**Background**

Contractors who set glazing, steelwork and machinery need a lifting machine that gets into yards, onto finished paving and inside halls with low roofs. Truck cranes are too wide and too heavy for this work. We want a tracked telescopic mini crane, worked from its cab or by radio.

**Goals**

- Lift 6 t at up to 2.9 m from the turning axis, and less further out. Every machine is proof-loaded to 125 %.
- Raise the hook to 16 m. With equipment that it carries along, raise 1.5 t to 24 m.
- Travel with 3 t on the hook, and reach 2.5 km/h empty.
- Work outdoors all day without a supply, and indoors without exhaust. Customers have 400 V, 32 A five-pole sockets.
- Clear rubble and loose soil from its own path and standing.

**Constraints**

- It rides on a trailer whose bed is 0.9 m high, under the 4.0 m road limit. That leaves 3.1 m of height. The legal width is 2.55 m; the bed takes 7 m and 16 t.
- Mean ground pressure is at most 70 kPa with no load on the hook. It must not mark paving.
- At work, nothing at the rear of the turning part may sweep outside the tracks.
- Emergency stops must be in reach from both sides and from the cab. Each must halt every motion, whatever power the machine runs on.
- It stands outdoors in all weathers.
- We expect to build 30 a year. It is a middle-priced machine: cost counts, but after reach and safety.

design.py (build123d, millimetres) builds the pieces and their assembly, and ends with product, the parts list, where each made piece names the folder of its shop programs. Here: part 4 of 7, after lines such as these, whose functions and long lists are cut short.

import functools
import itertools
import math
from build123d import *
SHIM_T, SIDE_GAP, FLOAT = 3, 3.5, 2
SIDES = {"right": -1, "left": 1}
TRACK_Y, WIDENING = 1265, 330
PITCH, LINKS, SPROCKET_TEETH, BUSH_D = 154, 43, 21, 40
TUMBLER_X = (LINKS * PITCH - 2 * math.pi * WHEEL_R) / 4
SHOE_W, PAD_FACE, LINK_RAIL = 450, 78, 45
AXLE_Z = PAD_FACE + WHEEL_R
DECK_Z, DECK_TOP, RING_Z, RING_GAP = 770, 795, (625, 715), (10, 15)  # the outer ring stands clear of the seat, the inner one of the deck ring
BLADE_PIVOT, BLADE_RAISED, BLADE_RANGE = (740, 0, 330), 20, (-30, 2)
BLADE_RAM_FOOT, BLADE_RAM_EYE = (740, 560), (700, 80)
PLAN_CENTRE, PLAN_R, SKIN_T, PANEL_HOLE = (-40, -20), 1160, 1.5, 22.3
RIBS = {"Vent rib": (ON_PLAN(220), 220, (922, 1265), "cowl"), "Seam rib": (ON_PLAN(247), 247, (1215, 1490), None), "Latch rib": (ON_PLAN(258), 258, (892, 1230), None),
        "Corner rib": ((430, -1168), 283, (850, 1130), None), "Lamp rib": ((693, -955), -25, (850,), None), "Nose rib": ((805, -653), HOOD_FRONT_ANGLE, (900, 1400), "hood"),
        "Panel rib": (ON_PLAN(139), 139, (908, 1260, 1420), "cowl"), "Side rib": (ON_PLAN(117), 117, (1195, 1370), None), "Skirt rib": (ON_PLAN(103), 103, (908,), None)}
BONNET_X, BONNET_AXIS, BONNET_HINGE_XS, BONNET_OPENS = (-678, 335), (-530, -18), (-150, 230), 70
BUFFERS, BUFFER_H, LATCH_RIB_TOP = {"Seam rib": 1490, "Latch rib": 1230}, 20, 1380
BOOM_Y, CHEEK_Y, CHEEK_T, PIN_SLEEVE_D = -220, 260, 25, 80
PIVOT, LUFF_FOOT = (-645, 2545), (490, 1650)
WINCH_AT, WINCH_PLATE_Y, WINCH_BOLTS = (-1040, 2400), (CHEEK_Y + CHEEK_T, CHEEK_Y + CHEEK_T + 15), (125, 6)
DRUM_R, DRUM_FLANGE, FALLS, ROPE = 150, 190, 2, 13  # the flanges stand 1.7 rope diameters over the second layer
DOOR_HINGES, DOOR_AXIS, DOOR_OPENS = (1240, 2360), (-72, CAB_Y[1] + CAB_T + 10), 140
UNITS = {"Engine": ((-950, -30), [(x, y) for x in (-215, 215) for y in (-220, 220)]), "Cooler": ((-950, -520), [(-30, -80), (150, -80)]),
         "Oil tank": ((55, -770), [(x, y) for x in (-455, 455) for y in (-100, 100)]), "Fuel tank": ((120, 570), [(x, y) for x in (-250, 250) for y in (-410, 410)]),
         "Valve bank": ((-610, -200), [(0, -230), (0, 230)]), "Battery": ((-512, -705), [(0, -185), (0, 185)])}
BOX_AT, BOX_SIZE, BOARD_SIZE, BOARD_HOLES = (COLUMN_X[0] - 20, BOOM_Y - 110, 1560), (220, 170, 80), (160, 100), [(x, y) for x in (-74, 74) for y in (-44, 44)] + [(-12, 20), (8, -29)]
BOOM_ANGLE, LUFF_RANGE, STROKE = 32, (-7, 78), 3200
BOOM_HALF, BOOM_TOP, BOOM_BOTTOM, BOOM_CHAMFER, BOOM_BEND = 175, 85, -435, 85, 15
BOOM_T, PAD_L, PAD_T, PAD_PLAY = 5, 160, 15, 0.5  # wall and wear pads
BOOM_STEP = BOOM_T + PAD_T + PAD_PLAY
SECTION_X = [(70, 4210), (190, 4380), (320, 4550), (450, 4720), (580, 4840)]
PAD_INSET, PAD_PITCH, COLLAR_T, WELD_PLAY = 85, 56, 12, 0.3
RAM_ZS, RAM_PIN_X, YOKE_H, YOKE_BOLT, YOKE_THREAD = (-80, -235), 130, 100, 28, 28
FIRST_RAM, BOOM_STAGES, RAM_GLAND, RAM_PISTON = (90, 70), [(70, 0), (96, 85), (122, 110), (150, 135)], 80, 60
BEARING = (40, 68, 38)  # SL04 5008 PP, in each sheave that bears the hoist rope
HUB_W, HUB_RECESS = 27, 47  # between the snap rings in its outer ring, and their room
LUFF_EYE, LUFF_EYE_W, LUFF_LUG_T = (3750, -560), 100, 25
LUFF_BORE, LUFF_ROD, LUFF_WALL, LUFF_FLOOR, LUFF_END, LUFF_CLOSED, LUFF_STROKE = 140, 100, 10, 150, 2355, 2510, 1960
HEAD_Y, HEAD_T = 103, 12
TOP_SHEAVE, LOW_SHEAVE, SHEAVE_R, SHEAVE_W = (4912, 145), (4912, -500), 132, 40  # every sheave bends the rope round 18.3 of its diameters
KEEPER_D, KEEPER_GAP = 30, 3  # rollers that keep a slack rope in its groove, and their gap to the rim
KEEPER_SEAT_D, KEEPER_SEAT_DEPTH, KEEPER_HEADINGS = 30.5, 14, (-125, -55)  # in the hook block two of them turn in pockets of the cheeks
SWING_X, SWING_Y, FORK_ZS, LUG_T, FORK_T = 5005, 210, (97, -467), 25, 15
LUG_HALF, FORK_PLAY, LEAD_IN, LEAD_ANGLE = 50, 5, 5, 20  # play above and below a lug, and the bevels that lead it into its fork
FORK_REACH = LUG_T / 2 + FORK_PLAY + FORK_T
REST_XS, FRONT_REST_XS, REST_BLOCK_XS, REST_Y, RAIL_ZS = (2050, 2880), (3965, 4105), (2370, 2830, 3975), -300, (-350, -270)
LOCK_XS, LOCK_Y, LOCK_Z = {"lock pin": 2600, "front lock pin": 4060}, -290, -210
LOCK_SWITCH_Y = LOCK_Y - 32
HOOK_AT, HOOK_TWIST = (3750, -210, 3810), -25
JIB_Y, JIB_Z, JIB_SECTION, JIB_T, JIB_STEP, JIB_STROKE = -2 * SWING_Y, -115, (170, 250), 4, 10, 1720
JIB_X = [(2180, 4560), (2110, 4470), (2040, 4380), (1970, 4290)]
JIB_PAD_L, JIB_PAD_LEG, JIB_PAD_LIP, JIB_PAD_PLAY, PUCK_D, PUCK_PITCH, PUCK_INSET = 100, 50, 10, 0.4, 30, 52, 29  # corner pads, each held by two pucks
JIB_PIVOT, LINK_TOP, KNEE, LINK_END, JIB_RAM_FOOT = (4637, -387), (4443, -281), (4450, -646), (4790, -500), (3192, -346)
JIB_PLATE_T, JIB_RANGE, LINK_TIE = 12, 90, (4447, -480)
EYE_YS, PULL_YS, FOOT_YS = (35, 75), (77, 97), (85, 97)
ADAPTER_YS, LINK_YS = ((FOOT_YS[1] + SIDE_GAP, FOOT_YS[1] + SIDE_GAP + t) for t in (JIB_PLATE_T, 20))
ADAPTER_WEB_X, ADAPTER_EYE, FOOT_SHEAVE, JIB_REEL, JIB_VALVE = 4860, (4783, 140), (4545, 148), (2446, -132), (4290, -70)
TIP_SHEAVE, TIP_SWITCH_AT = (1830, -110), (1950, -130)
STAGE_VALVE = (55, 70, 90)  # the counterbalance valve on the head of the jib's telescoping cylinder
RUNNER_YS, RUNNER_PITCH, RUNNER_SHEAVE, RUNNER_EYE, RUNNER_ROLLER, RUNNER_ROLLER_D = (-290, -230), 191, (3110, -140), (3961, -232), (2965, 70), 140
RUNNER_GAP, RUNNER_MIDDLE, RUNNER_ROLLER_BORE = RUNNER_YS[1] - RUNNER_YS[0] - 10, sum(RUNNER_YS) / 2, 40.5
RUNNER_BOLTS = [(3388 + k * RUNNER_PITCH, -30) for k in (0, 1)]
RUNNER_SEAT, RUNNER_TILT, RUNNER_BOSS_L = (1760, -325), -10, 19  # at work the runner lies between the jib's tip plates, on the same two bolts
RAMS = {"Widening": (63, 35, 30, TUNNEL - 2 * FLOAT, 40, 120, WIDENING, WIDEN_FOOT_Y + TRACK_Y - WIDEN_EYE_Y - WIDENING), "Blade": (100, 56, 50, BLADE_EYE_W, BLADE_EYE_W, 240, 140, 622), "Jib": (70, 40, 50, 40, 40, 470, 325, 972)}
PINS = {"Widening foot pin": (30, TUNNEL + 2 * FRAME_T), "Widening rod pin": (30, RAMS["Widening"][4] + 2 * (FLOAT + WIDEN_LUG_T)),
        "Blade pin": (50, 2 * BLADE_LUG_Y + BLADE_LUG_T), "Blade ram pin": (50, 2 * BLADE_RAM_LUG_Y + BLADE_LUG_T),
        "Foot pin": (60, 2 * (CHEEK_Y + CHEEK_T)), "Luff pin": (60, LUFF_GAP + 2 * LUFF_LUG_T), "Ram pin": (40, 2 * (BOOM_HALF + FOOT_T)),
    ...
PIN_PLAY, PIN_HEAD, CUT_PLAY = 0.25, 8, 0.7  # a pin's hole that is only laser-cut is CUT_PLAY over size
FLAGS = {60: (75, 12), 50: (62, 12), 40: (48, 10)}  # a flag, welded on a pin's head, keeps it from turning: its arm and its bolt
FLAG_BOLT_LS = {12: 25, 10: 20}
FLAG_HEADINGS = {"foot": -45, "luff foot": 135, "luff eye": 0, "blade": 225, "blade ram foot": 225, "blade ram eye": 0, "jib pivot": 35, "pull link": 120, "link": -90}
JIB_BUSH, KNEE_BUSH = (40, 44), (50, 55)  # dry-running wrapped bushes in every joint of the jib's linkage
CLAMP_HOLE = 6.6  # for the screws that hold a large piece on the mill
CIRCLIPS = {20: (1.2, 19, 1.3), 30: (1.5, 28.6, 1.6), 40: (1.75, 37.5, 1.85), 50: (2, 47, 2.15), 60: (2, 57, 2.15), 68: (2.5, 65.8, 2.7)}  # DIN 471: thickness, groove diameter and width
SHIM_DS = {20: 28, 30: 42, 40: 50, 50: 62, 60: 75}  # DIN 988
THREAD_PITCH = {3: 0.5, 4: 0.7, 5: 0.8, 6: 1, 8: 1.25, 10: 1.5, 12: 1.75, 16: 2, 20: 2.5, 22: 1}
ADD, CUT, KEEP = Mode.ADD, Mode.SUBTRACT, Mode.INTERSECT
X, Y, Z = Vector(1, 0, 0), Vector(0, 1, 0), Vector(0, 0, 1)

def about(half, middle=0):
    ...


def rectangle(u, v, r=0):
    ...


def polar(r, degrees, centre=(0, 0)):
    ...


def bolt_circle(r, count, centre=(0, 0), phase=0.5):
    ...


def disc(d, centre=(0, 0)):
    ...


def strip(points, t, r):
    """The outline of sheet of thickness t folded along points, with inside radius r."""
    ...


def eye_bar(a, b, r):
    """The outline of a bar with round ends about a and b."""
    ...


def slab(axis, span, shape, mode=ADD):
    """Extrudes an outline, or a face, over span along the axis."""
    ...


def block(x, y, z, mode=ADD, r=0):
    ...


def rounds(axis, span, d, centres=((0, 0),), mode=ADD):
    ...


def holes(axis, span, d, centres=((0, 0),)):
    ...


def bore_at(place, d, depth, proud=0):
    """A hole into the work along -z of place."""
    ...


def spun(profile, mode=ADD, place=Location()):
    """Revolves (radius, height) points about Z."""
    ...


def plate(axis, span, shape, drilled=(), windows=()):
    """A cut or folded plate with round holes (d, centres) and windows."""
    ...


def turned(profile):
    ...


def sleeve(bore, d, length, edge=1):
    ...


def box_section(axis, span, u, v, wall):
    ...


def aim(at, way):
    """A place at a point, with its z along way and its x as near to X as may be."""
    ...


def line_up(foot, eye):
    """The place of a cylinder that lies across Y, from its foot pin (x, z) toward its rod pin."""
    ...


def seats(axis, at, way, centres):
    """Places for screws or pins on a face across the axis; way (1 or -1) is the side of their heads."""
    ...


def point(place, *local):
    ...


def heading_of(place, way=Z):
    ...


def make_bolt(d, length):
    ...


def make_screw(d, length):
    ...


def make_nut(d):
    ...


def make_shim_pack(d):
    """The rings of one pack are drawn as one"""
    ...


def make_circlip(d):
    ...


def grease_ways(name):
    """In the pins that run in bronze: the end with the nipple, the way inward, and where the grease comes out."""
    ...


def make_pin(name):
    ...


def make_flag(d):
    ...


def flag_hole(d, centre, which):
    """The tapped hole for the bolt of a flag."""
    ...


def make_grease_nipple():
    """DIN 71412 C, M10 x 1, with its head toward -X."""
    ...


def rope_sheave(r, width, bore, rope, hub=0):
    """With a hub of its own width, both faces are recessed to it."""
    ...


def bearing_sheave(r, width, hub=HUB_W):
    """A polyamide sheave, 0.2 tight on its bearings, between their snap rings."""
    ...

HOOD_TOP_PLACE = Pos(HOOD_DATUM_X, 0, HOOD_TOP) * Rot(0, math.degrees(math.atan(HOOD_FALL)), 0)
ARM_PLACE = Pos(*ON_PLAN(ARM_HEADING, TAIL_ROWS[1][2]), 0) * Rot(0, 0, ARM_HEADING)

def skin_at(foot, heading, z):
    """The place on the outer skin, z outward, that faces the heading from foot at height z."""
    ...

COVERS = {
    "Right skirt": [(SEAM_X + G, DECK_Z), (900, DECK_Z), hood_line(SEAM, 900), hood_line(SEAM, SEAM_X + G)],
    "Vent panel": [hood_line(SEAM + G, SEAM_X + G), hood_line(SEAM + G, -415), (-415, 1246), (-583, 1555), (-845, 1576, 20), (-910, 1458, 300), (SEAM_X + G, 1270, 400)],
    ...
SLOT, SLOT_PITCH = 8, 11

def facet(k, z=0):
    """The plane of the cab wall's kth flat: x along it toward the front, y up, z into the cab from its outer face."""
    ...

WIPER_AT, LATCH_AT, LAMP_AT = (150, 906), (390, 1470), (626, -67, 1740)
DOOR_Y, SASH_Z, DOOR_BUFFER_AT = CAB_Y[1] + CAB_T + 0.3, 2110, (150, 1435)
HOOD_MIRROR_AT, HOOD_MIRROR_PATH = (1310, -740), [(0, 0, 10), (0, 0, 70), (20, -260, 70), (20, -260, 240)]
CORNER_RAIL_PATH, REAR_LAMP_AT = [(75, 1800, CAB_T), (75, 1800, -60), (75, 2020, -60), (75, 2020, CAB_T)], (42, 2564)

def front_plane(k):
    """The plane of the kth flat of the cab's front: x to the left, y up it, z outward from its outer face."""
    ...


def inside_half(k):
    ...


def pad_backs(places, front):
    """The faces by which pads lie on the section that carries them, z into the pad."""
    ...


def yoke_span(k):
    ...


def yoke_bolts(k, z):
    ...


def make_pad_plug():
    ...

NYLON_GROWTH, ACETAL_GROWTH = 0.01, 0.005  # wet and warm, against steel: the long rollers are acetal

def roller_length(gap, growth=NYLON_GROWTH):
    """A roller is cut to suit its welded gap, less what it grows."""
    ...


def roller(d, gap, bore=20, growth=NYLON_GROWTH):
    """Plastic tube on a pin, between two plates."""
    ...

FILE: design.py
def rest_rail(span, lock_x):
    with BuildPart() as part:
        add(box_section("X", span, (REST_Y - 60, REST_Y + 40), RAIL_ZS, 5))
        holes("Z", RAIL_ZS, 30, [(lock_x, LOCK_Y)])
        holes("Z", (RAIL_ZS[0], RAIL_ZS[0] + 5), 4, [(lock_x + x, LOCK_SWITCH_Y) for x, _ in SWITCH_SCREWS])
    return part.part


def make_rest_rail():
    return rest_rail((REST_XS[0] - 50, REST_XS[1] + 50), LOCK_XS["lock pin"])


def make_front_rail():
    return rest_rail((FRONT_REST_XS[0] - 20, FRONT_REST_XS[1] + 20), LOCK_XS["front lock pin"])


def make_rest_block():
    """The jib rides up its ramp, and lies on it and against it."""
    low, side, far = JIB_Z - JIB_SECTION[1] / 2 - 0.5, JIB_Y + JIB_SECTION[0] / 2, JIB_Y - JIB_SECTION[0] / 2
    return plate("X", about(25), [(REST_Y - 60, RAIL_ZS[1]), (REST_Y + 38, RAIL_ZS[1]), (REST_Y + 38, -250), (side + 30, -250), (side + 30, -170), (side, -170), (side, low), (far + 25, low), (far - 10, low - 10), (far - 10, low - 30), (REST_Y - 60, RAIL_ZS[0] + 15)])


def make_head_filler():
    return plate("Y", about(5), rectangle((4745, SECTION_X[4][1]), (-305, -40), 5))


def make_head_plate():
    shape = [(4745, -10), (4745, -408, 10), (4668, -408, 25), (4668, -500, 45), (4830, -600, 60), (4912, -630, 80), (5086, -545, 30), (5086, -455, 25), (4990, -330, 100), (4990, -30, 100),
             (5086, 95, 25), (5086, 190, 25), (4965, 325, 25), (4905, 325, 25), (4840, 170, 60)]
    return plate("Y", about(HEAD_T / 2), shape, [(40 + CUT_PLAY, HEAD_PINS), (20 + CUT_PLAY, HEAD_KEEPERS), (30, [HEAD_HOSE]), (8, [SWITCH_AT])])


DEAD_END, THIMBLE_R, SWITCH_AT, HEAD_HOSE = (4728, -495), 48, (4900, -250), (4880, -120)
HEAD_PINS = [TOP_SHEAVE, LOW_SHEAVE, DEAD_END]
HEAD_KEEPERS = [polar(SHEAVE_R + KEEPER_GAP + KEEPER_D / 2, heading, at) for at, heading in ((TOP_SHEAVE, 80), (TOP_SHEAVE, 0), (LOW_SHEAVE, 0))]
POST_SECTION, SWITCH_SCREWS = (70, 50, 6), [(-17, 0), (17, 0)]
SWING_SWITCH_ZS = (FORK_ZS[0] - 59, FORK_ZS[1] + 59)


def make_head_web():
    return plate("X", (SECTION_X[4][1], SECTION_X[4][1] + 10), rectangle(about(HEAD_Y), (-365, 10)), windows=[rectangle(about(40), (-230, -110), 30)])


def bevel(edge, face, way, up):
    """Cuts a lead-in on the edge at x = edge of the face at z = face; way and up (1 or -1) point out of the plate."""
    run = LEAD_IN / math.tan(math.radians(LEAD_ANGLE))
    slab("Y", about(2 * SWING_Y), [(edge, face), (edge - way * run, face), (edge, face - up * LEAD_IN)], CUT)


def head_lug_blank():
    root = HEAD_Y + HEAD_T - SWING_Y
    return plate("Z", about(LUG_T / 2), [(-LUG_HALF, root), (LUG_HALF, root), (LUG_HALF, 38, 37), (-LUG_HALF, 38, 37)], [(30, [(0, 0)])])


def make_head_lug():
    with BuildPart() as part:
        add(head_lug_blank())
        for way, up in itertools.product((-1, 1), repeat=2):
            bevel(way * LUG_HALF, up * LUG_T / 2, way, up)
    return part.part


def make_head_post():
    """A closed post between the upper and the lower lug: their moments are opposite, and meet in its torsion."""
    w, h, wall = POST_SECTION
    with BuildPart() as part:
        add(box_section("Z", (FORK_ZS[1] + LUG_T / 2, FORK_ZS[0] - LUG_T / 2), about(w / 2), (0, h), wall))
        holes("Y", (h - wall, h), 4, [(x, z) for x, _ in SWITCH_SCREWS for z in SWING_SWITCH_ZS])
    return part.part


def make_pin_switch():
    """Tells the controller that a pin of the jib is in"""
    with BuildPart() as part:
        block(about(25), about(13), (0, 26), r=3)
        holes("Z", (0, 26), 4.5, SWITCH_SCREWS)
        holes("Z", (10, 26), 9, SWITCH_SCREWS)
    return part.part


def make_jib_coupling():
    """Parts the jib's hoses and lead from the head."""
    with BuildPart() as part:
        block(about(30), about(50), (0, 45), r=6)
        rounds("Y", about(65), 26, [(x, 22) for x in (-15, 15)])
        holes("Z", (0, 45), 9)
    return part.part


def make_head_sheave():
    return bearing_sheave(SHEAVE_R, BEARING[2] - 1)


def make_rope_thimble():
    """The hoist rope's pressed eye lies round it."""
    return rope_sheave(THIMBLE_R, BEARING[2], 40, ROPE)


def make_head_spacer():
    """Faced to the welded head."""
    return sleeve(40, 50, HEAD_Y - BEARING[2] / 2 - 0.5)


def make_limit_switch():
    with BuildPart() as part:
        block(about(35), about(55), (0, 45), r=8)
        rounds("Y", (-90, -55), 20, [(0, 22)])
        holes("Z", (0, 45), 9)
    return part.part


def make_limit_weight():
    """It hangs round the rope's dead fall, and the rising hook block lifts it off its switch."""
    return turned([(12, -130), (20, -130), (26, -90), (26, -30), (20, 0), (12, 0)])


def ram_yoke(k, z):
    """The head of a cylinder, bolted across the tail of section k."""
    half = inside_half(k) - 0.1
    block(yoke_span(k), about(half), about(YOKE_H / 2, z))
    for s in (-1, 1):
        holes("Y", (s * half, s * (half - YOKE_THREAD)), 20, yoke_bolts(k, z))


def ram_stations(k):
    """Along the tube whose head is in section k: its head, the inner face of its gland, and its floor."""
    head = yoke_span(k)[0]
    return head, head + RAM_GLAND, head + RAM_GLAND + STROKE + RAM_PISTON


def ram_tube(k, z, d, bore, rod):
    head, gland, floor = ram_stations(k)
    rounds("X", (head, floor + 25), d, [(0, z)])
    ram_yoke(k, z)
    holes("X", (gland, floor), bore, [(0, z)])
    holes("X", (head, gland), rod + 0.1, [(0, z)])


def ram_piston(k, z, start, rod, bore):
    """A rod from start, with the piston that runs in the tube of section k."""
    floor = ram_stations(k)[2]
    rounds("X", (start, floor - RAM_PISTON), rod, [(0, z)])
    rounds("X", (floor - RAM_PISTON, floor), bore - 0.1, [(0, z)])


def make_first_ram_barrel():
    bore, rod = FIRST_RAM
    with BuildPart() as part:
        ram_tube(1, RAM_ZS[0], bore + 15, bore, rod)
    return part.part


def make_first_ram_rod():
    with BuildPart() as part:
        ram_piston(1, RAM_ZS[0], RAM_PIN_X, *FIRST_RAM[::-1])
        rounds("Y", about(inside_half(0) - SHIM_T), 76, [(RAM_PIN_X, RAM_ZS[0])])
        holes("Y", about(BOOM_HALF), 40, [(RAM_PIN_X, RAM_ZS[0])])
    return part.part

def boom_stage(k):
    """The part of the three-stage cylinder that goes with section k."""
    (d, bore), z, (head, _, floor) = BOOM_STAGES[k - 1], RAM_ZS[1], ram_stations(k)
    with BuildPart() as part:
        if bore:
            ram_tube(k, z, d, bore, BOOM_STAGES[k - 2][0])
        else:
            ram_yoke(k, z)
        if k < 4:
            ram_piston(k + 1, z, floor if bore else head, d, BOOM_STAGES[k][1])
        else:
            block((floor - 80, floor), about(35), (BOOM_BOTTOM + k * BOOM_STEP + BOOM_T + 0.2, z - bore / 2 - 1))  # the shoe, on the floor of the last section
    return part.part


def make_boom_stage_1():
    return boom_stage(1)


def make_boom_stage_2():
    return boom_stage(2)


def make_boom_stage_3():
    return boom_stage(3)


def make_boom_stage_4():
    return boom_stage(4)


# ======== Luffing cylinder, along Z from its foot pin; the rod and its guard have their origin on the rod pin
LUFF_R, PISTON_L, GLAND_L, ROD_TOP = LUFF_BORE / 2 + LUFF_WALL, 110, 125, -150
LUFF_VALVE, LUFF_PORT = (330, 470), LUFF_END - GLAND_L - 15
GUARD_XS, GUARD_BOLTS = (85, 100, 102), [(y, -120) for y in (-25, 25)]


def make_luff_barrel():
    """The holding valve is flanged on the foot's port, so that no line bears the load."""
    mouth = LUFF_R + 7.5
    with BuildPart() as part:
        spun([(0, LUFF_FLOOR - 40), (LUFF_R, LUFF_FLOOR - 40), (LUFF_R, LUFF_END - 105), (mouth, LUFF_END - 100), (mouth, LUFF_END), (0, LUFF_END)])
        slab("Y", about(LUFF_EYE_W / 2), [(-55, LUFF_FLOOR - 40), (-68, -68, 58), (68, -68, 58), (55, LUFF_FLOOR - 40)])
        block((-LUFF_R - 70, -LUFF_R + 20), about(50), LUFF_VALVE, r=5)
        block((-LUFF_R - 15, -LUFF_R + 8), about(20), (LUFF_FLOOR - 10, LUFF_VALVE[0]), r=3)
        rounds("Y", about(95), 28, [(-LUFF_R - 35, z) for z in about(35, sum(LUFF_VALVE) / 2)])  # cartridges and pressure sensors
        rounds("X", (-LUFF_R - 15, -LUFF_R + 8), 40, [(0, LUFF_PORT)])
        holes("Z", (LUFF_FLOOR, LUFF_END - GLAND_L), LUFF_BORE)
        holes("Z", (LUFF_END - GLAND_L, LUFF_END), LUFF_ROD + 0.1)
        holes("Y", about(LUFF_EYE_W / 2), PINS["Luff pin"][0])
    return part.part


def make_luff_rod():
    foot = LUFF_FLOOR - LUFF_CLOSED
    with BuildPart() as part:
        rounds("Z", (foot, ROD_TOP - 20), LUFF_ROD)
        rounds("Z", (ROD_TOP - 20, ROD_TOP), LUFF_ROD - 10)
        rounds("Z", (foot, foot + PISTON_L), LUFF_BORE - 0.1)
        slab("Y", about(LUFF_EYE_W / 2), [(-55, ROD_TOP), (GUARD_XS[0], ROD_TOP), (GUARD_XS[0], -90), (63, -50, 30), (63, 63, 58), (-63, 63, 58)])
        holes("Y", about(LUFF_EYE_W / 2), PINS["Luff pin"][0])
        holes("X", (GUARD_XS[0] - 30, GUARD_XS[0]), 10, GUARD_BOLTS)
    return part.part


def make_guard_spacer():
    return plate("X", GUARD_XS[:2], rectangle(about(45), (ROD_TOP + 5, -95), 8), [(11, GUARD_BOLTS)])


def make_rod_guard():
    with BuildPart() as part:
        slab("Z", (-1950, -95), strip([(70, -78), (GUARD_XS[1] + 1, -57), (GUARD_XS[1] + 1, 57), (70, 78)], 2, 8))
        holes("X", GUARD_XS[1:], 11, GUARD_BOLTS)
    return part.part


# ======== Hook block, with its origin on the sheave's pin
HOOK_Y, HOOK_CROSSHEAD_Z = SHEAVE_W + 1, -215
HOOK_BEARING_Y = HOOK_Y - 0.5 - BEARING[2] / 2


def hook_cheek_blank():
    """Its bolt holes are still small, for the screws that hold it on the mill."""
    shape = [(-175, 135, 15), (175, 135, 15), (175, 45, 10), (135, 30, 10), (140, -60, 150), (65, -285, 25), (-65, -285, 25), (-140, -60, 150), (-135, 30, 10), (-175, 45, 10)]
    return plate("Y", about(12.5), shape, [(40 + CUT_PLAY, [(0, 0), (0, HOOK_CROSSHEAD_Z)]), (CLAMP_HOLE, HOOK_BOLTS)], [eye_bar((0, -85), (0, -125), 18)])


def make_hook_cheek():
    """Its face toward +Y lies inside, with the pockets for the rope's keepers."""
    with BuildPart() as part:
        add(hook_cheek_blank())
        holes("Y", (12.5 - KEEPER_SEAT_DEPTH, 12.5), KEEPER_SEAT_D, BLOCK_KEEPERS)
        holes("Y", about(12.5), 17.5, HOOK_BOLTS)
    return part.part


HOOK_BOLTS = [(-150, 105), (150, 105)]
BLOCK_KEEPERS = [polar(SHEAVE_R + KEEPER_GAP + KEEPER_D / 2, heading) for heading in KEEPER_HEADINGS]


def make_hook_sheave():
    return bearing_sheave(SHEAVE_R, 2 * HOOK_Y - 4, 2 * HOOK_BEARING_Y + HUB_W)


def make_hook_spacer():
    with BuildPart() as part:
        rounds("Z", about(HOOK_Y), 30)
        holes("Z", about(HOOK_Y), 16)
    return part.part


def make_hook():
    """Forged swivel hook with latch, on its crosshead."""
    with BuildPart() as part:
        block(about(45), about(HOOK_Y - 0.5), about(35, HOOK_CROSSHEAD_Z), r=8)
        holes("Y", about(HOOK_Y), 40, [(0, HOOK_CROSSHEAD_Z)])
        rounds("Z", (-310, HOOK_CROSSHEAD_Z - 30), 50)
        outer = [(-25, -300), (25, -300), (30, -335, 30), (100, -400, 80), (100, -545, 95), (-95, -545, 95), (-98, -405, 12), (-72, -405, 12), (-55, -485, 42), (42, -485, 42), (42, -400, 60), (-25, -350, 20)]
        slab("Y", about(24), outer)
        slab("Y", about(12), [(-22, -335), (-18, -345), (-76, -412), (-84, -408)])
    return part.part


# ======== Jib
def jib_size(k):
    return JIB_SECTION[0] - 2 * k * JIB_STEP, JIB_SECTION[1] - 2 * k * JIB_STEP


def corner_places(k, x, up):
    """On the two upper (1) or lower (-1) corners of section k, with y out of its flange and z out of its side."""
    w, h = jib_size(k)
    return [Location(Plane((x, s * w / 2, JIB_Z + up * h / 2), x_dir=(Z * up).cross(Y * s), z_dir=Y * s)) for s in (-1, 1)]


def tail_pads(k):
    return corner_places(k, JIB_X[k][1] - JIB_PAD_L / 2 - 5, 1) if k else []


def nose_pads(k):
    return [place * Pos(0, JIB_PAD_PLAY, JIB_PAD_PLAY) for place in corner_places(k + 1, JIB_X[k][0] + JIB_PAD_L / 2 + 5, -1)] if k < 3 else []


JIB_PAD_T, PAD_PUCKS = JIB_STEP - JIB_T - JIB_PAD_PLAY, [(x, -PUCK_INSET) for x in about(PUCK_PITCH / 2)]
JIB_PAD_SECTION = [(-JIB_PAD_LEG, 0), (0, 0, 2 * JIB_T), (0, -JIB_PAD_LIP), (JIB_PAD_T, -JIB_PAD_LIP), (JIB_PAD_T, JIB_PAD_T, JIB_T), (-JIB_PAD_LEG, JIB_PAD_T)]


def make_jib_pad():
    """It fills the corner between two sections, so that the load goes from side wall to side wall."""
    with BuildPart() as part:
        slab("X", about(JIB_PAD_L / 2), JIB_PAD_SECTION)
        holes("Z", (0, JIB_PAD_T), PUCK_D, PAD_PUCKS)
    return part.part


def jib_pucks(k):
    """Pucks stand out of each inner section's tail, and into each outer section's nose: two in each pad, and one on the other flange."""
    h = jib_size(k)[1]
    tail = [place * Pos(*at) for place in tail_pads(k) for at in PAD_PUCKS] + [aim((JIB_X[k][1] - 20, 0, JIB_Z - h / 2), -Z)] * (k > 0)
    return tail + [place * Pos(*at, JIB_PAD_T) * Rot(180, 0, 0) for place in nose_pads(k) for at in PAD_PUCKS] + [aim((JIB_X[k][0] + 30, 0, JIB_Z + h / 2 - JIB_T), -Z)] * (k < 3)


def stage_screws(k):
    return [(JIB_X[k][1] - 76, s * 14) for s in (-1, 1)]


def jib_half(k, side):
    """The lower (-1) or upper (1) folded half of a section. The two are welded round a mandrel, along the middle of each side."""
    w, h = jib_size(k)
    y, z = (w - JIB_T) / 2, JIB_Z + side * (h - JIB_T) / 2
    with BuildPart() as part:
        slab("X", JIB_X[k], strip([(-y, JIB_Z), (-y, z), (y, z), (y, JIB_Z)], JIB_T, JIB_T))
        for place in jib_pucks(k):
            if (place.position.Z - JIB_Z) * side > 0:
                bore_at(place, 18, JIB_T + 1, 1)
        holes("Z", about(h, JIB_Z), 11, stage_screws(k))
        for inner in range(k + 1, 4):  # to reach the screws of the sections inside
            holes("Z", about(h, JIB_Z), 20, stage_screws(inner))
    return part.part


def make_jib_puck():
    """Faced to the welded sections."""
    r = PUCK_D / 2 + 0.1
    return turned([(0, JIB_PAD_T), (r - 1, JIB_PAD_T), (r, JIB_PAD_T - 1), (r, 0), (9.1, 0), (9.1, -3.2), (8.6, -3.8), (0, -3.8)][::-1])


def jib_collar(k):
    w, h = jib_size(k)
    return plate("X", (0, 10), rectangle(about(w / 2 + 14), about(h / 2 + 14, JIB_Z), 16), windows=[rectangle(about((w + WELD_PLAY) / 2), about((h + WELD_PLAY) / 2, JIB_Z), 2 * JIB_T)])


def make_jib_1_lower():
    return jib_half(0, -1)


def make_jib_1_upper():
    return jib_half(0, 1)


def make_jib_2_lower():
    return jib_half(1, -1)


def make_jib_2_upper():
    return jib_half(1, 1)


def make_jib_3_lower():
    return jib_half(2, -1)


def make_jib_3_upper():
    return jib_half(2, 1)


def make_jib_4_lower():
    return jib_half(3, -1)


def make_jib_4_upper():
    return jib_half(3, 1)


def make_jib_collar_1():
    return jib_collar(0)


def make_jib_collar_2():
    return jib_collar(1)


def make_jib_collar_3():
    return jib_collar(2)


STAGE_DS = [40, 57, 74, 91]


def jib_stage(k):
    """Stage k of the three-stage cylinder: its head is screwed into the tail of jib section k."""
    head, half = JIB_X[k][1] - 10, jib_size(k)[1] / 2 - JIB_T - 0.1
    gland = lambda j: JIB_X[j][1] - 88
    end = gland(k + 1) - JIB_STROKE - 40 if k < 3 else gland(3) - JIB_STROKE - 260
    with BuildPart() as part:
        block((gland(k), head), about(26 + 7 * k), about(half, JIB_Z))
        rounds("X", (end, head), STAGE_DS[k], [(0, JIB_Z)])
        if k < 3:
            rounds("X", (end, end + 40), STAGE_DS[k + 1] - 10.1, [(0, JIB_Z)])
        if k:
            holes("X", (gland(k) - JIB_STROKE - 40, gland(k)), STAGE_DS[k] - 10, [(0, JIB_Z)])
            holes("X", (gland(k), head), STAGE_DS[k - 1] + 0.1, [(0, JIB_Z)])
        else:  # the valve is flanged on the head's ports, so that no hose bears the load
            length, width, height = STAGE_VALVE
            block((head, head + length), about(width / 2), about(height / 2, JIB_Z), r=4)
            rounds("Y", about(width / 2 + 30), 24, [(head + length / 2, z) for z in about(22, JIB_Z)])
        for s in (-1, 1):
            holes("Z", (JIB_Z + s * (half - 22), JIB_Z + s * half), 10, stage_screws(k))
    return part.part


def make_jib_stage_1():
    return jib_stage(0)


def make_jib_stage_2():
    return jib_stage(1)


def make_jib_stage_3():
    return jib_stage(2)


def make_jib_stage_4():
    return jib_stage(3)


def make_jib_foot_plate():
    shape = [(4110, -235, 10), (4110, 5, 10), (4440, 5, 80), (4510, 200, 30), (4600, 170, 40), (4600, -260, 60), (4705, -345, 55), (4680, -455, 55), (4570, -450, 55), (4480, -345, 80), (4390, -340, 50)]
    return plate("Y", about(JIB_PLATE_T / 2), shape, [(56 + WELD_PLAY, [JIB_PIVOT, LINK_TOP]), (30 + CUT_PLAY, [FOOT_SHEAVE]), (8, JIB_VALVE_BOLTS)])


JIB_VALVE_BOLTS = [(JIB_VALVE[0] + x, JIB_VALVE[1]) for x in (-40, 40)]


def make_jib_valve():
    """Sends the reel's two lines to the luffing or the telescoping cylinders, and gathers the jib's leads."""
    with BuildPart() as part:
        block(about(55), about(35), (0, 45), r=5)
        rounds("Z", (45, 85), 40)
        holes("Z", (0, 45), 9, [(x - JIB_VALVE[0], 0) for x, _ in JIB_VALVE_BOLTS])
    return part.part


def linkage_tube():
    """Its seats for the bushes are bored in line after welding."""
    with BuildPart() as part:
        add(Pos(0, 0, -FOOT_YS[1]) * sleeve(JIB_BUSH[1], 56, 2 * FOOT_YS[1]))
    return part.part


def make_jib_bush(size, length):
    return sleeve(size[0], size[1] + 0.08, length, 0.5)


def make_anchor_tube():
    return linkage_tube()


def make_pivot_tube():
    return linkage_tube()


def make_ram_boss():
    """Inside each lug, it bears the pin right beside the cylinder's eye."""
    return plate("Y", about((FOOT_YS[0] - PULL_YS[0]) / 2), disc(90, JIB_RAM_FOOT), [(KNEE_BUSH[0] + CUT_PLAY, [JIB_RAM_FOOT])])


def make_ram_spacer():
    """Between the eyes of the two cylinders."""
    return sleeve(KNEE_BUSH[0], 60, 2 * EYE_YS[0] - 1)


def make_link_tie():
    return plate("Z", about(LINK_YS[0]), disc(36), [(26, [(0, 0)])])


def make_jib_ram_lug():
    x, z = JIB_RAM_FOOT
    return plate("Y", about(JIB_PLATE_T / 2), [(x - 220, -130, 10), (x - 220, -235, 10), (x - 60, z - 58, 52), (x + 55, z - 58, 52), (x + 130, -235, 10), (x + 130, -130, 10)], [(KNEE_BUSH[0] + CUT_PLAY, [JIB_RAM_FOOT])])


def make_jib_link():
    return plate("Y", about((LINK_YS[1] - LINK_YS[0]) / 2), eye_bar(LINK_TOP, KNEE, 52), [(JIB_BUSH[0], [LINK_TOP]), (KNEE_BUSH[1], [KNEE]), flag_hole(40, LINK_TOP, "link")])


def make_pull_link():
    """Along X from the knee."""
    end = (math.dist(KNEE, LINK_END), 0)
    return plate("Y", about((PULL_YS[1] - PULL_YS[0]) / 2), eye_bar((0, 0), end, 52), [(KNEE_BUSH[1], [(0, 0)]), (56 + WELD_PLAY, [end])])


def make_adapter_plate():
    (x, z), (u, v) = JIB_PIVOT, ADAPTER_EYE
    shape = [(ADAPTER_WEB_X, -555), (4740, -560, 40), (x - 70, z - 85, 60), (x - 65, z + 70, 60), (u - 25, v + 38, 30), (u + 35, v + 38, 30), (ADAPTER_WEB_X, 125)]
    return plate("Y", about(JIB_PLATE_T / 2), shape, [(JIB_BUSH[0], [JIB_PIVOT, LINK_END]), (30, [ADAPTER_EYE]), flag_hole(40, JIB_PIVOT, "jib pivot"), flag_hole(40, LINK_END, "pull link")])


def make_adapter_web():
    half = [(SWING_Y + 40, -510, 8), (SWING_Y + 40, -420, 20), (125, -280, 80), (125, -80, 80), (SWING_Y + 40, 50, 20), (SWING_Y + 40, 140, 8), (70, 140, 20), (45, 115, 20)]  # the notch clears the rope with the jib luffed down
    return plate("X", (ADAPTER_WEB_X, ADAPTER_WEB_X + 15), half + [(-y, z, r) for y, z, r in half[::-1]], windows=[rectangle(about(55), (-300, -60), 50)])


def adapter_fork_blank():
    half = [(ADAPTER_WEB_X + 15, SWING_Y + 38), (FORK_TIP, SWING_Y + 38, 37), (FORK_TIP, SWING_Y - 38, 37), (4945, SWING_Y - 45, 30), (4910, 120, 30)]
    return plate("Z", about(FORK_T / 2), half + [(p[0], -p[1], *p[2:]) for p in half[::-1]], [(30 + CUT_PLAY, [(SWING_X, -SWING_Y), (SWING_X, SWING_Y)])])


FORK_TIP = SWING_X + 38


def make_adapter_fork():
    """Its bevelled face, +Z, looks toward the lug."""
    with BuildPart() as part:
        add(adapter_fork_blank())
        bevel(FORK_TIP, FORK_T / 2, 1, 1)
    return part.part


def make_adapter_gusset():
    x = ADAPTER_WEB_X + 15
    return plate("Y", about(JIB_PLATE_T / 2), [(x, 0), (x + 60, 0), (x + 60, 8), (x + 8, 100), (x, 100)])


def make_adapter_rib():
    return plate("Y", about(JIB_PLATE_T / 2), rectangle((ADAPTER_WEB_X + 15, 4910), (FORK_ZS[1] + FORK_REACH, FORK_ZS[0] - FORK_REACH)))


def make_swing_stop():
    """Meets the head's far lug when the jib is swung out."""
    return plate("Z", about(LUG_T / 2 - 2.5), rectangle((ADAPTER_WEB_X + 15, SWING_X - LUG_HALF), (-SWING_Y + 5, -SWING_Y + 65)))


def make_stow_lug():
    return plate("Z", about(7.5), [(-45, JIB_SECTION[0] / 2), (45, JIB_SECTION[0] / 2), (36, LOCK_Y - JIB_Y + 32, 30), (-36, LOCK_Y - JIB_Y + 32, 30)], [(30 + CUT_PLAY, [(0, LOCK_Y - JIB_Y)])])


def make_lock_pin():
    """Goes through a lug of the stowed jib and its rail, or through a far fork when the jib is swung out. Its balls lock behind them."""
    r = (30 - PIN_PLAY) / 2
    return turned([(0, -40), (18, -40), (21, -37), (21, 0), (r, 0), (r, 164), (r - 3, 170), (0, 170)])


TIP_KEEPER, RUNNER_SEATS = polar(SHEAVE_R + KEEPER_GAP + KEEPER_D / 2, 100, TIP_SHEAVE), [RUNNER_SEAT, polar(RUNNER_PITCH, RUNNER_TILT, RUNNER_SEAT)]


def make_jib_tip_plate():
    shape = [(2030, -30), (2030, -200), (1990, -215, 15), (1990, -405, 35), (1715, -360, 35), (1765, -150, 80), (1765, 85, 25), (1880, 55, 60), (1965, -25, 40)]
    return plate("Y", about(5), shape, [(40 + CUT_PLAY, [TIP_SHEAVE]), (20 + CUT_PLAY, [TIP_KEEPER]), (22, RUNNER_SEATS), (8, [TIP_SWITCH_AT])])


def make_runner_boss():
    return plate("Z", (0, RUNNER_BOSS_L), disc(50), [(22, [(0, 0)])])


def make_runner_nut():
    return plate("Z", (0, RUNNER_BOSS_L), disc(50), [(20, [(0, 0)])])


def make_tip_keeper():
    return roller(KEEPER_D, jib_size(3)[0])


def make_tip_spacer():
    return sleeve(40, 50, jib_size(3)[0] / 2 - BEARING[2] / 2 - 0.5)


def make_foot_sheave():
    return rope_sheave(SHEAVE_R, roller_length(2 * FOOT_YS[0], ACETAL_GROWTH), 30, ROPE)


def make_jib_post():
    low = JIB_Z - JIB_SECTION[1] / 2 - 4
    return plate("X", (2200, 2300), strip([(-200, 115), (-290, -345), (-120, -345), (-55, low), (30, low)], 8, 16))


def make_runner_plate():
    shape = [(2905, 60, 30), (2965, 135, 30), (3080, 50, 80), (3640, 45, 40), (3700, 75, 15), (3850, -90, 60), (4020, -185, 45), (4000, -285, 45), (3910, -280, 45), (3720, -110, 80), (3330, -110, 80), (3200, -235, 50), (3060, -230, 50), (2960, -50, 60)]
    return plate("Y", about(5), shape, [(22, RUNNER_BOLTS), (40 + CUT_PLAY, [RUNNER_SHEAVE, RUNNER_EYE, RUNNER_ROLLER])])


def make_runner_block():
    return plate("Y", (RUNNER_YS[0] + 5, RUNNER_YS[1] - 5), rectangle((3320, 3650), (-95, 35), 15), [(22, RUNNER_BOLTS)])


def make_runner_post():
    length = -JIB_SECTION[0] / 2 - RUNNER_YS[1] - 5
    with BuildPart() as part:
        rounds("Z", (0, length), 50)
        holes("Z", (length - 72, length), 20)
    return part.part


def make_runner_roller():
    """Keeps a slack rope on the runner's sheave."""
    return roller(RUNNER_ROLLER_D, RUNNER_GAP, RUNNER_ROLLER_BORE)


def make_runner_hook():
    with BuildPart() as part:
        rounds("Y", about(24.6), 80)
        slab("Y", about(16), [(-22, 0), (22, 0), (22, -70, 20), (62, -120, 50), (58, -215, 55), (-58, -215, 55), (-60, -125, 8), (-42, -125, 8), (-30, -178, 26), (28, -178, 26), (26, -120, 30), (-22, -85, 15)])
        holes("Y", about(25), 40)
    return part.part


BLADE = Pos(*BLADE_PIVOT) * Rot(0, -BLADE_RAISED, 0)
BOOM = Pos(PIVOT[0], BOOM_Y, PIVOT[1]) * Rot(0, -BOOM_ANGLE, 0)
JIB = BOOM * Pos(0, JIB_Y, 0)
HOOK = Pos(*HOOK_AT) * Rot(0, 0, HOOK_TWIST)
HERE, TURNED, FLIPPED = Location(), Rot(0, 0, 180), Rot(180, 0, 0)


def side_view(frame, at):
    p = point(frame, at[0], 0, at[1])
    return p.X, p.Z


def ram_places(foot, eye):
    """The places of a cylinder's barrel and of its rod."""
    return line_up(foot, eye), line_up(foot, eye) * Pos(0, 0, math.dist(foot, eye))


BLADE_BARREL, BLADE_ROD = ram_places(BLADE_RAM_FOOT, side_view(BLADE, BLADE_RAM_EYE))
LUFF_BARREL, LUFF_ROD_AT = (Pos(0, BOOM_Y, 0) * place for place in ram_places(LUFF_FOOT, side_view(BOOM, LUFF_EYE)))
JIB_BARREL, JIB_ROD = ram_places(JIB_RAM_FOOT, KNEE)
RELAY_BOX = Location(Plane(BOX_AT, x_dir=-Y, z_dir=-X))
WINCH = Location(Plane((WINCH_AT[0], BOOM_Y, WINCH_AT[1]), x_dir=X, z_dir=Y))
ON_DECK = {name: Pos(*at, DECK_TOP) for name, (at, _) in UNITS.items()}
PUMP = ON_DECK["Engine"] * Location(Plane((0, 380, 270), x_dir=X, z_dir=Y))
DOOR_LOCK = Pos(LATCH_AT[0], DOOR_Y, LATCH_AT[1])

# Each is built aside, then put into the next: its body, its frame, what it goes into, and the way it comes from.
STAGES = {"crane": ("chassis", HERE, None, None), "counterweight": ("chassis", HERE, "crane", -X), "blade": ("blade", BLADE, "crane", X),
          **{f"{side} track": (f"{side} track", Pos(0, s * TRACK_Y, 0), "crane", s * Y) for side, s in SIDES.items()},
          "upper": ("upper", HERE, "crane", Z), "oil tank": ("upper", ON_DECK["Oil tank"], "upper", Z), "fuel tank": ("upper", ON_DECK["Fuel tank"], "upper", Z),
          "relay box": ("upper", RELAY_BOX, "upper", Z), "cab": ("upper", HERE, "crane", Z), "door": ("door", HERE, "cab", Y), "winch": ("upper", HERE, "crane", -X),
          "winch guard": ("upper", HERE, "crane", -X), "air wall": ("upper", HERE, "upper", [Z * 50, -Y * 700]),
          "cable arm": ("upper", ARM_PLACE, "crane", X), "pack cover": ("upper", HERE, "crane", X), "cowl": ("upper", HERE, "crane", [Z * 185, -X * 1400]), "bonnet": ("bonnet", HERE, "crane", [Vector(0, -20, 20), -Y * 900]),
          **{name.lower(): ("upper", HERE, "crane", Y if name.startswith("Left") else -Y) for name in COVERS if name != "Hood side"},
          "boom 1": ("boom 1", BOOM, "crane", Z), **{f"boom {k}": (f"boom {k}", BOOM, f"boom {k - 1}", X) for k in range(2, 6)},
          "adapter": ("adapter", JIB, "jib", X), "jib": ("jib 1", JIB, "crane", -Y), **{f"jib {k}": (f"jib {k}", JIB, f"jib {k - 1}" if k > 2 else "jib", -X) for k in range(2, 5)},
          "pull link": ("pull link", JIB, "jib", -Z), "jib link": ("jib link", JIB, "jib", -X), "runner": ("jib 1", JIB, "jib", -Y), "hook": ("hook", HOOK, "crane", -Z),
          "top sheave": ("boom 5", BOOM, "boom 5", X), "low sheave": ("boom 5", BOOM, "boom 5", X), "tip sheave": ("jib 4", JIB, "jib 4", -X), "hook sheave": ("hook", HOOK, "hook", Y),
          "runner sheave": ("jib 1", JIB * Pos(0, RUNNER_MIDDLE, 0), "runner", -Z)}

GREY, ORANGE, BLACK, RED, SILVER = "#3b414b paint", "#ff5a1e paint", "#17181b paint", "#b4222e paint", "#c2c6ca paint"
S355, SHEET = "structural steel S355", "steel DC01"
# All hexagon bolts are of grade 10.9, and every bolt and screw is set with thread locker.
ASIDE = "outward along Y"
COPIES, PIECES, JOINS, STEPS, GROUPS, OPEN_PADS = {}, {}, [], {stage: [] for stage in STAGES}, [], []


def made(finish, material=S355):
    return {"material": material, "finish": finish}


def bought(name, kg, finish=BLACK, material="steel C45", threads=()):
    return {"bought": name, "grams": round(1000 * kg, 1), "material": material, "finish": finish, **({"threads": list(threads)} if threads else {})}


def tapped(d, places, depth, male=False):
    """Threads of a bought piece, along -z of each place."""
    return [{"male": male, "d": d, "pitch": THREAD_PITCH[d], "from": point(place, 0, 0, 0), "to": point(place, 0, 0, -depth)} for place in places]


def named(make):
    return make if isinstance(make, tuple) else (make.__name__[5:].replace("_", " ").capitalize(), make())


def copies_of(*names):
    return [label for label, copy in COPIES.items() if copy["piece"] in names or label in names]


def extent(copies, way):
    reach = [corner.dot(way) for copy in copies for corner in copy["corners"]]
    return min(reach), max(reach)


def touching(a, b, frame):
    spans = [(extent([a], way), extent([b], way)) for way in (heading_of(frame, axis) for axis in (X, Y, Z))]
    return all(one[0] < other[1] + 0.6 and other[0] < one[1] + 0.6 for one, other in spans)


def way_in(place, way, copies):
    """A direction (the travel is the pieces' own length), a move, a list of moves, or a word for what has no way in."""
    if isinstance(way, str):
        return {"in_place": way}
    if isinstance(way, list):
        return {"path": [heading_of(place, move) for move in way]}
    low, high = extent(copies, heading := heading_of(place, way.normalized()))
    return {"from": heading, "travel": round(way.length if way.length > 1.5 else high - low + 20)}


def add_step(stage, label, way):
    """The parts of one bought unit go in together."""
    steps, piece = STEPS[stage], COPIES[label]["piece"]
    first = COPIES.get(steps[-1]["put"][0], {}).get("piece", piece) if steps else piece
    if first != piece and PIECES[piece].get("bought", 0) == PIECES[first].get("bought"):
        steps[-1]["put"].append(label)
    else:
        steps.append({"put": [label], **(way if steps else {})})


def fit(stage, make, kind, *places, way=Z, moves=None, last=0, **joins):
    """Copies of a piece in a sub-assembly. They come from way, in the piece's own axes, and are joined to the pieces named.
    With the last piece, so many sub-assemblies are finished and each is put into the next."""
    (name, part), (body, frame, _, _), within = named(make), STAGES[stage], [stage]
    PIECES[name] = kind if "bought" in kind else {"folder": name.lower().replace(" ", "_"), **kind}
    while STAGES[within[-1]][2]:
        within.append(STAGES[within[-1]][2])
    box, places = part.bounding_box(optimal=False), [frame * place for place in places or [HERE]]
    middle = sum((place.position for place in places), Vector()) / len(places)
    for place in places:
        label = f"{name}-{len(copies_of(name)) + 1}"
        copy = {"piece": name, "body": moves or body, "within": within, "corners": [point(place, *p) for p in itertools.product(*zip(box.min, box.max))]}
        JOINS.extend([label, other, how] for how, names in joins.items() for other in copies_of(*names.split(", ")) if COPIES[other]["body"] == copy["body"] and touching(copy, COPIES[other], frame))
        COPIES[label] = copy
        outward = Y * math.copysign(1, place.position.Y - (middle if len(places) > 1 else frame.position).Y)
        add_step(stage, label, way_in(place, outward if way is ASIDE else way, [copy]))
    for finished in within[:last]:
        _, frame, parent, way = STAGES[finished]
        GROUPS.append({"group": finished, "steps": STEPS[finished]})
        STEPS[parent].append({"put": [f"@{finished}"], **way_in(frame, way, [c for c in COPIES.values() if finished in c["within"]])})
    return [place * part for place in places]


def on_tracks(make, kind, places=lambda s: [HERE], moves=None, **words):
    """The same on both tracks; places gets the sign of the side."""
    piece = named(make)
    return [shape for side, s in SIDES.items() for shape in fit(f"{side} track", piece, kind, *places(s), moves=moves and f"{side} {moves}", **words)]


def bolt(name, d, length):
    return (name, make_bolt(d, length)), {"bought": f"ISO4017 M{d}x{length}"}


def screw(name, d, length):
    return (name, make_screw(d, length)), {"bought": f"ISO7380 M{d}x{length}"}


def stock_bolt(d, length):
    """A size that serves in several places goes by its size."""
    return bolt(f"Bolt M{d}x{length}", d, length)


def stock_screw(d, length):
    return screw(f"Screw M{d}x{length}", d, length)


def nut(d):
    return (f"Nut {d}", make_nut(d)), {"bought": f"ISO4032 M{d}"}


def pin(name):
    return (name, make_pin(name)), made("zinc steel", "alloy steel 42CrMo4")


def across(name, centres, y=0, way=1):
    """Places of pins that lie along Y, centred on y."""
    return seats("Y", y - way * PINS[name][1] / 2, way, centres)


def circlip(d):
    t, groove, slot = CIRCLIPS[d]
    return (f"Circlip {d}", make_circlip(d)), bought(f"shaft circlip DIN 471 {d} x {t}, groove {groove} x {slot}", d * d * t / 400000, "blackened spring steel", "spring steel") | {"flexible": True}


def shim_pack(d):
    return (f"Shim pack {d}", make_shim_pack(d)), bought(f"pack of shim rings DIN 988 {d} x {SHIM_DS[d]}, made up from 0 to {2 * SHIM_T} mm to suit", 6.2e-6 * SHIM_T * (SHIM_DS[d] ** 2 - d ** 2), "zinc steel")


def shims(stage, name, *places, **words):
    d, grip = PINS[name]
    return fit(stage, *shim_pack(d), *(place * Pos(0, 0, grip) for place in places), **words)


def clip(stage, name, *places, **words):
    d, grip = PINS[name]
    return fit(stage, *circlip(d), *(place * Pos(0, 0, grip + SHIM_T + 0.35) for place in places), **words)


def snap_rings(stage, at, y=0):
    """On both sides of a sheave's hub; they finish its sub-assembly."""
    return fit(stage, *circlip(BEARING[1]), *(seat for s in (-1, 1) for seat in seats("Y", s * (y + HUB_W / 2 + 0.05), s, [at])), last=1)


def pair(y, *local):
    return [Pos(0, s * y, 0) * Pos(*local) if local else Pos(0, s * y, 0) for s in (-1, 1)]


def aside(name, stage, way):
    """A further small sub-assembly, which goes into a stage from that way."""
    name = f"{name} {sum(other.startswith(name) for other in STAGES) + 1}"
    STAGES[name], STEPS[name] = (*STAGES[stage][:2], stage, way), []
    return name


def pivot(which, name, at, stage, body, frame=HERE, y=0, way=1):
    """A flagged pin along Y, with x toward the flag's bolt."""
    x, z = polar(1, FLAG_HEADINGS[which])
    place = frame * Location(Plane(across(name, [at], y, way)[0].position, x_dir=(x, 0, z), z_dir=Y * way))
    return {"name": name, "d": PINS[name][0], "place": place, "stage": stage, "body": body, "unit": aside(f"{which} pin", stage, -Y * way)}


def pivot_pin(*pivots):
    return [shape for p in pivots for shape in fit(p["unit"], *pin(p["name"]), p["place"], moves=p["body"])]


def pivot_flag(*pivots):
    return [shape for p in pivots for shape in fit(p["unit"], (f"Flag {p['d']}", make_flag(p["d"])), made("zinc steel"), p["place"], way=-Z, moves=p["body"], weld=p["name"], last=1)]


def flag_bolt(*pivots):
    return [shape for p in pivots for arm, d in [FLAGS[p["d"]]] for shape in fit(p["stage"], *bolt(f"Flag bolt {d}", d, FLAG_BOLT_LS[d]), p["place"] * Pos(arm, 0, -PIN_HEAD) * FLIPPED, moves=p["body"])]


def side_shims(gap, way, *pivots):
    """Against both inner faces of a fork, slipped in from way before its pin."""
    spots = [(p, p["place"] * Pos(0, 0, (PINS[p["name"]][1] + s * (gap - SHIM_T) - SHIM_T) / 2)) for p in pivots for s in (-1, 1)]
    return [shape for p, place in spots for shape in fit(p["stage"], *shim_pack(p["d"]), place, way=heading_of(place.inverse(), way), moves=p["body"])]


def pivot_shims(*pivots):
    return [shape for p in pivots for shape in shims(p["stage"], p["name"], p["place"], moves=p["body"])]


def pivot_clip(*pivots):
    return [shape for p in pivots for shape in clip(p["stage"], p["name"], p["place"], moves=p["body"])]


def nipples(*pivots, upward=False):
    kind = bought("right-angle grease nipple, M10 x 1", 0.013, "zinc steel", threads=[{**thread, "pitch": 1} for thread in tapped(10, [HERE], 5.5, True)])
    spots = [(p, p["place"] * aim((0, 0, end), -Z * inward)) for p in pivots for end, inward, _ in grease_ways(p["name"])]
    return [shape for p, place in spots for shape in fit(p["stage"], make_grease_nipple, kind, place, way=[Z * 6, heading_of(place.inverse()) * 200] if upward else Z * 12, moves=p["body"])]


def pads(stage, make, places, path, front=False, **words):
    """Each pad begins a sub-assembly, which its plugs finish."""
    piece = named(make)
    OPEN_PADS[:] = [(aside("pad", stage, path), piece[0], back, words) for place, back in zip(places, pad_backs(places, front))]
    return [shape for (unit, *_), place in zip(OPEN_PADS, places) for shape in fit(unit, piece, made("black plastic", "PA6"), place, **words)]


def pad_plugs():
    piece = named(make_pad_plug)
    return [shape for unit, pad, place, words in OPEN_PADS for shape in fit(unit, piece, made("zinc steel"), *(place * Pos(x, 0, 0) for x in about(PAD_PITCH / 2)), way=-Z, press=pad, last=1, **words)]


def axle(s, x=-TUMBLER_X, y=0, way=1, x_dir=-Z):
    return Location(Plane((x, s * y, AXLE_Z), x_dir=x_dir, z_dir=s * way * Y))


def round_about(place, z, bolts, flip=HERE):
    return [place * Pos(x, y, z) * flip for x, y in bolt_circle(*bolts)]


def under(places, t=SKIN_T + 0.15):
    return [place * Pos(0, 0, -t) for place in places]


def rib_place(foot, heading, *_):
    return Pos(*foot) * Rot(0, 0, heading)


def front_place(path):
    return front_plane(1).location * Location(Plane(Vector(path[-1]) + Y * 25, x_dir=Z, z_dir=Y))


def yoke_seats(k, z):
    return [seat for s in (-1, 1) for seat in seats("Y", s * (inside_half(k) + BOOM_T), s, yoke_bolts(k, z))]


def yoke_threads(k, z):
    return tapped(20, under(yoke_seats(k, z), BOOM_T + 0.1), YOKE_THREAD)


def stage_seats(k):
    return [seat for s in (-1, 1) for seat in seats("Z", JIB_Z + s * jib_size(k)[1] / 2, s, stage_screws(k))]


def ram(name, kg, extra="", **words):
    bore, rod, d, _, _, _, stroke, _ = RAMS[name]
    return bought(f"hydraulic cylinder {bore}/{rod} x {stroke} with holding valve{extra}, bushed eyes for {d} mm pins, 250 bar", kg, **words)


if __name__ == "__main__":
    DARK, BRIGHT, ZINC, JET = made(GREY), made(ORANGE), made("zinc steel"), made(BLACK)
    STRONG = made(ORANGE, "structural steel S700MC")

    BRONZE, NYLON, ACETAL = made("phosphor bronze", "phosphor bronze"), made("black plastic", "PA6"), made("black plastic", "acetal (POM)")
    CHROME = {"finish": "chrome"}
    STROKE_SENSOR, PRESSURE_SENSORS = ", built-in stroke sensor", ", two pressure sensors"
    SLEW_RING = "four-point ball slewing ring 1040 x 757 x 90, inner teeth m8 z96"
    UNION = "rotary union, 10 ways, with selector valves for widening and blade, 12-way slip ring and absolute slew encoder"
    FINAL_DRIVE = "track drive: two-speed piston motor, spring brake and planetary gearbox 47:1, 14 kNm"
    IDLER = "track idler with yoke, recoil spring and grease adjuster"
    CHAIN = f"track group: {LINKS} links of {PITCH} pitch, with {SHOE_W} shoes and bolted rubber pads"
    SLEW_DRIVE = "slew drive: orbit motor, spring brake and planetary gearbox 21:1, pinion m8 z18"
    ENGINE = "diesel engine, 4 cylinders, 3.3 l, 54 kW, 24 V, with fan, air cleaner, fuel shut-off, particulate filter and its band clamp"
    HOIST = f"hydraulic hoist winch, 35 kN: piston motor, planetary gearbox 40:1, spring brake, counterbalance valve and last-turns switch, grooved drum 300 with 60 m of {ROPE} mm rotation-resistant rope, breaking force 160 kN"
    LUFF_RAM = f"hydraulic cylinder {LUFF_BORE}/{LUFF_ROD} x {LUFF_STROKE} with flanged double counterbalance valve{PRESSURE_SENSORS}, bushed eyes for 60 mm pins, 250 bar"
    BOOM_RAM = f"hydraulic cylinder {FIRST_RAM[0]}/{FIRST_RAM[1]} x {STROKE}, fed through its rod, with holding valve and two sliding feed-through tubes for a second cylinder, 250 bar"
    STAGE_RAM = f"three-stage double-acting hydraulic cylinder 135/110/85, 3 x {STROKE}, with sequence and holding valves and a nose shoe, 250 bar"
    ROLLERS = bought("sealed roller bearing SL04 5008 PP, 40 x 68 x 38, grooved for snap rings", 0.65, "steel", "bearing steel 100Cr6")
    JIB_RAM = f"three-stage double-acting hydraulic cylinder 81/64/47, 3 x {JIB_STROKE}, with double counterbalance valve flanged on its head, 250 bar"
    GLASS = lambda what, kg: bought(f"laminated safety glass 5 mm, {what}", kg, "clear", "glass")
    SEAL = lambda what, kg: bought(what, kg, "black rubber", "rubber NBR")
    BARREL_22 = tapped(22, [HERE], 16, True)
    STOP = bought("one-piece emergency stop button, M22 barrel, 40 mm head, twist release, 2 NC, IP67", 0.07, "red plastic", "PA6", BARREL_22)
    NUT = bought("panel nut M22 x 1", 0.008, "zinc steel", threads=tapped(22, [HERE], 6))
    HANDLE = bought("flush handle with compression latch, M22 barrel", 0.2, "black plastic", "PA6-GF30", BARREL_22)
    LAMP = bought("LED work lamp 24 V 18 W, snap-in, for a 70 hole", 0.3, "white plastic", "PC")
    MIRROR = bought("rear-view mirror 260 x 160, for a 16 arm", 0.9, "black plastic", "PP")
    HINGE = bought(f"torque hinge 90 x 20, one leaf screwed and one welded, with a stop at {DOOR_OPENS} degrees", 0.17, material="mild steel S235")
    BONNET_HINGE = f"counterbalance lid hinge 160 long, 35 Nm, with friction brake and a stop at {BONNET_OPENS} degrees"
    GRILLE = lambda what, kg: bought(f"slotted steel sheet 1.5 mm, slots {SLOT} at {SLOT_PITCH} pitch, {what}", kg, material=SHEET)
    WELD_IN = lambda what, kg: bought(f"weld-in {what}", kg, "zinc steel", "mild steel S235")
    GLAND = lambda port, kg: WELD_IN(f"bulkhead gland for a {port[0]} mm line", kg)
    FILLER = WELD_IN("filler neck with vented cap", 0.6)
    ON_TURRET = lambda at: Location(Plane((BOX_AT[0], *at), x_dir=-Y, z_dir=-X))
    REAR_LAMP = facet(3).location * Pos(*REAR_LAMP_AT) * FLIPPED
    BUFFER_SEATS = [skin_at(*RIBS[name][:2], z) for name, z in BUFFERS.items()]
    HOOD_MIRROR = HOOD_TOP_PLACE * Pos(*HOOD_MIRROR_AT)
    GUIDE_REEL = bought("spring cable reel 230 with slip ring and length and angle sensors, 6 m", 5, "#5a6068 paint")
    PIN_SWITCH = bought("inductive proximity switch 50 x 26 x 26, range 8 mm, 24 V, IP67", 0.06, "black plastic", "PA6-GF30")
    R_CLIP = bought("long R-clip, 4 mm wire, 100 long, for pins to 30", 0.024, "zinc steel", "spring steel") | {"flexible": True}
    LOCK_PIN = bought("ball lock pin 30 x 150, self-locking", 1.2, "zinc steel", "alloy steel 42CrMo4")
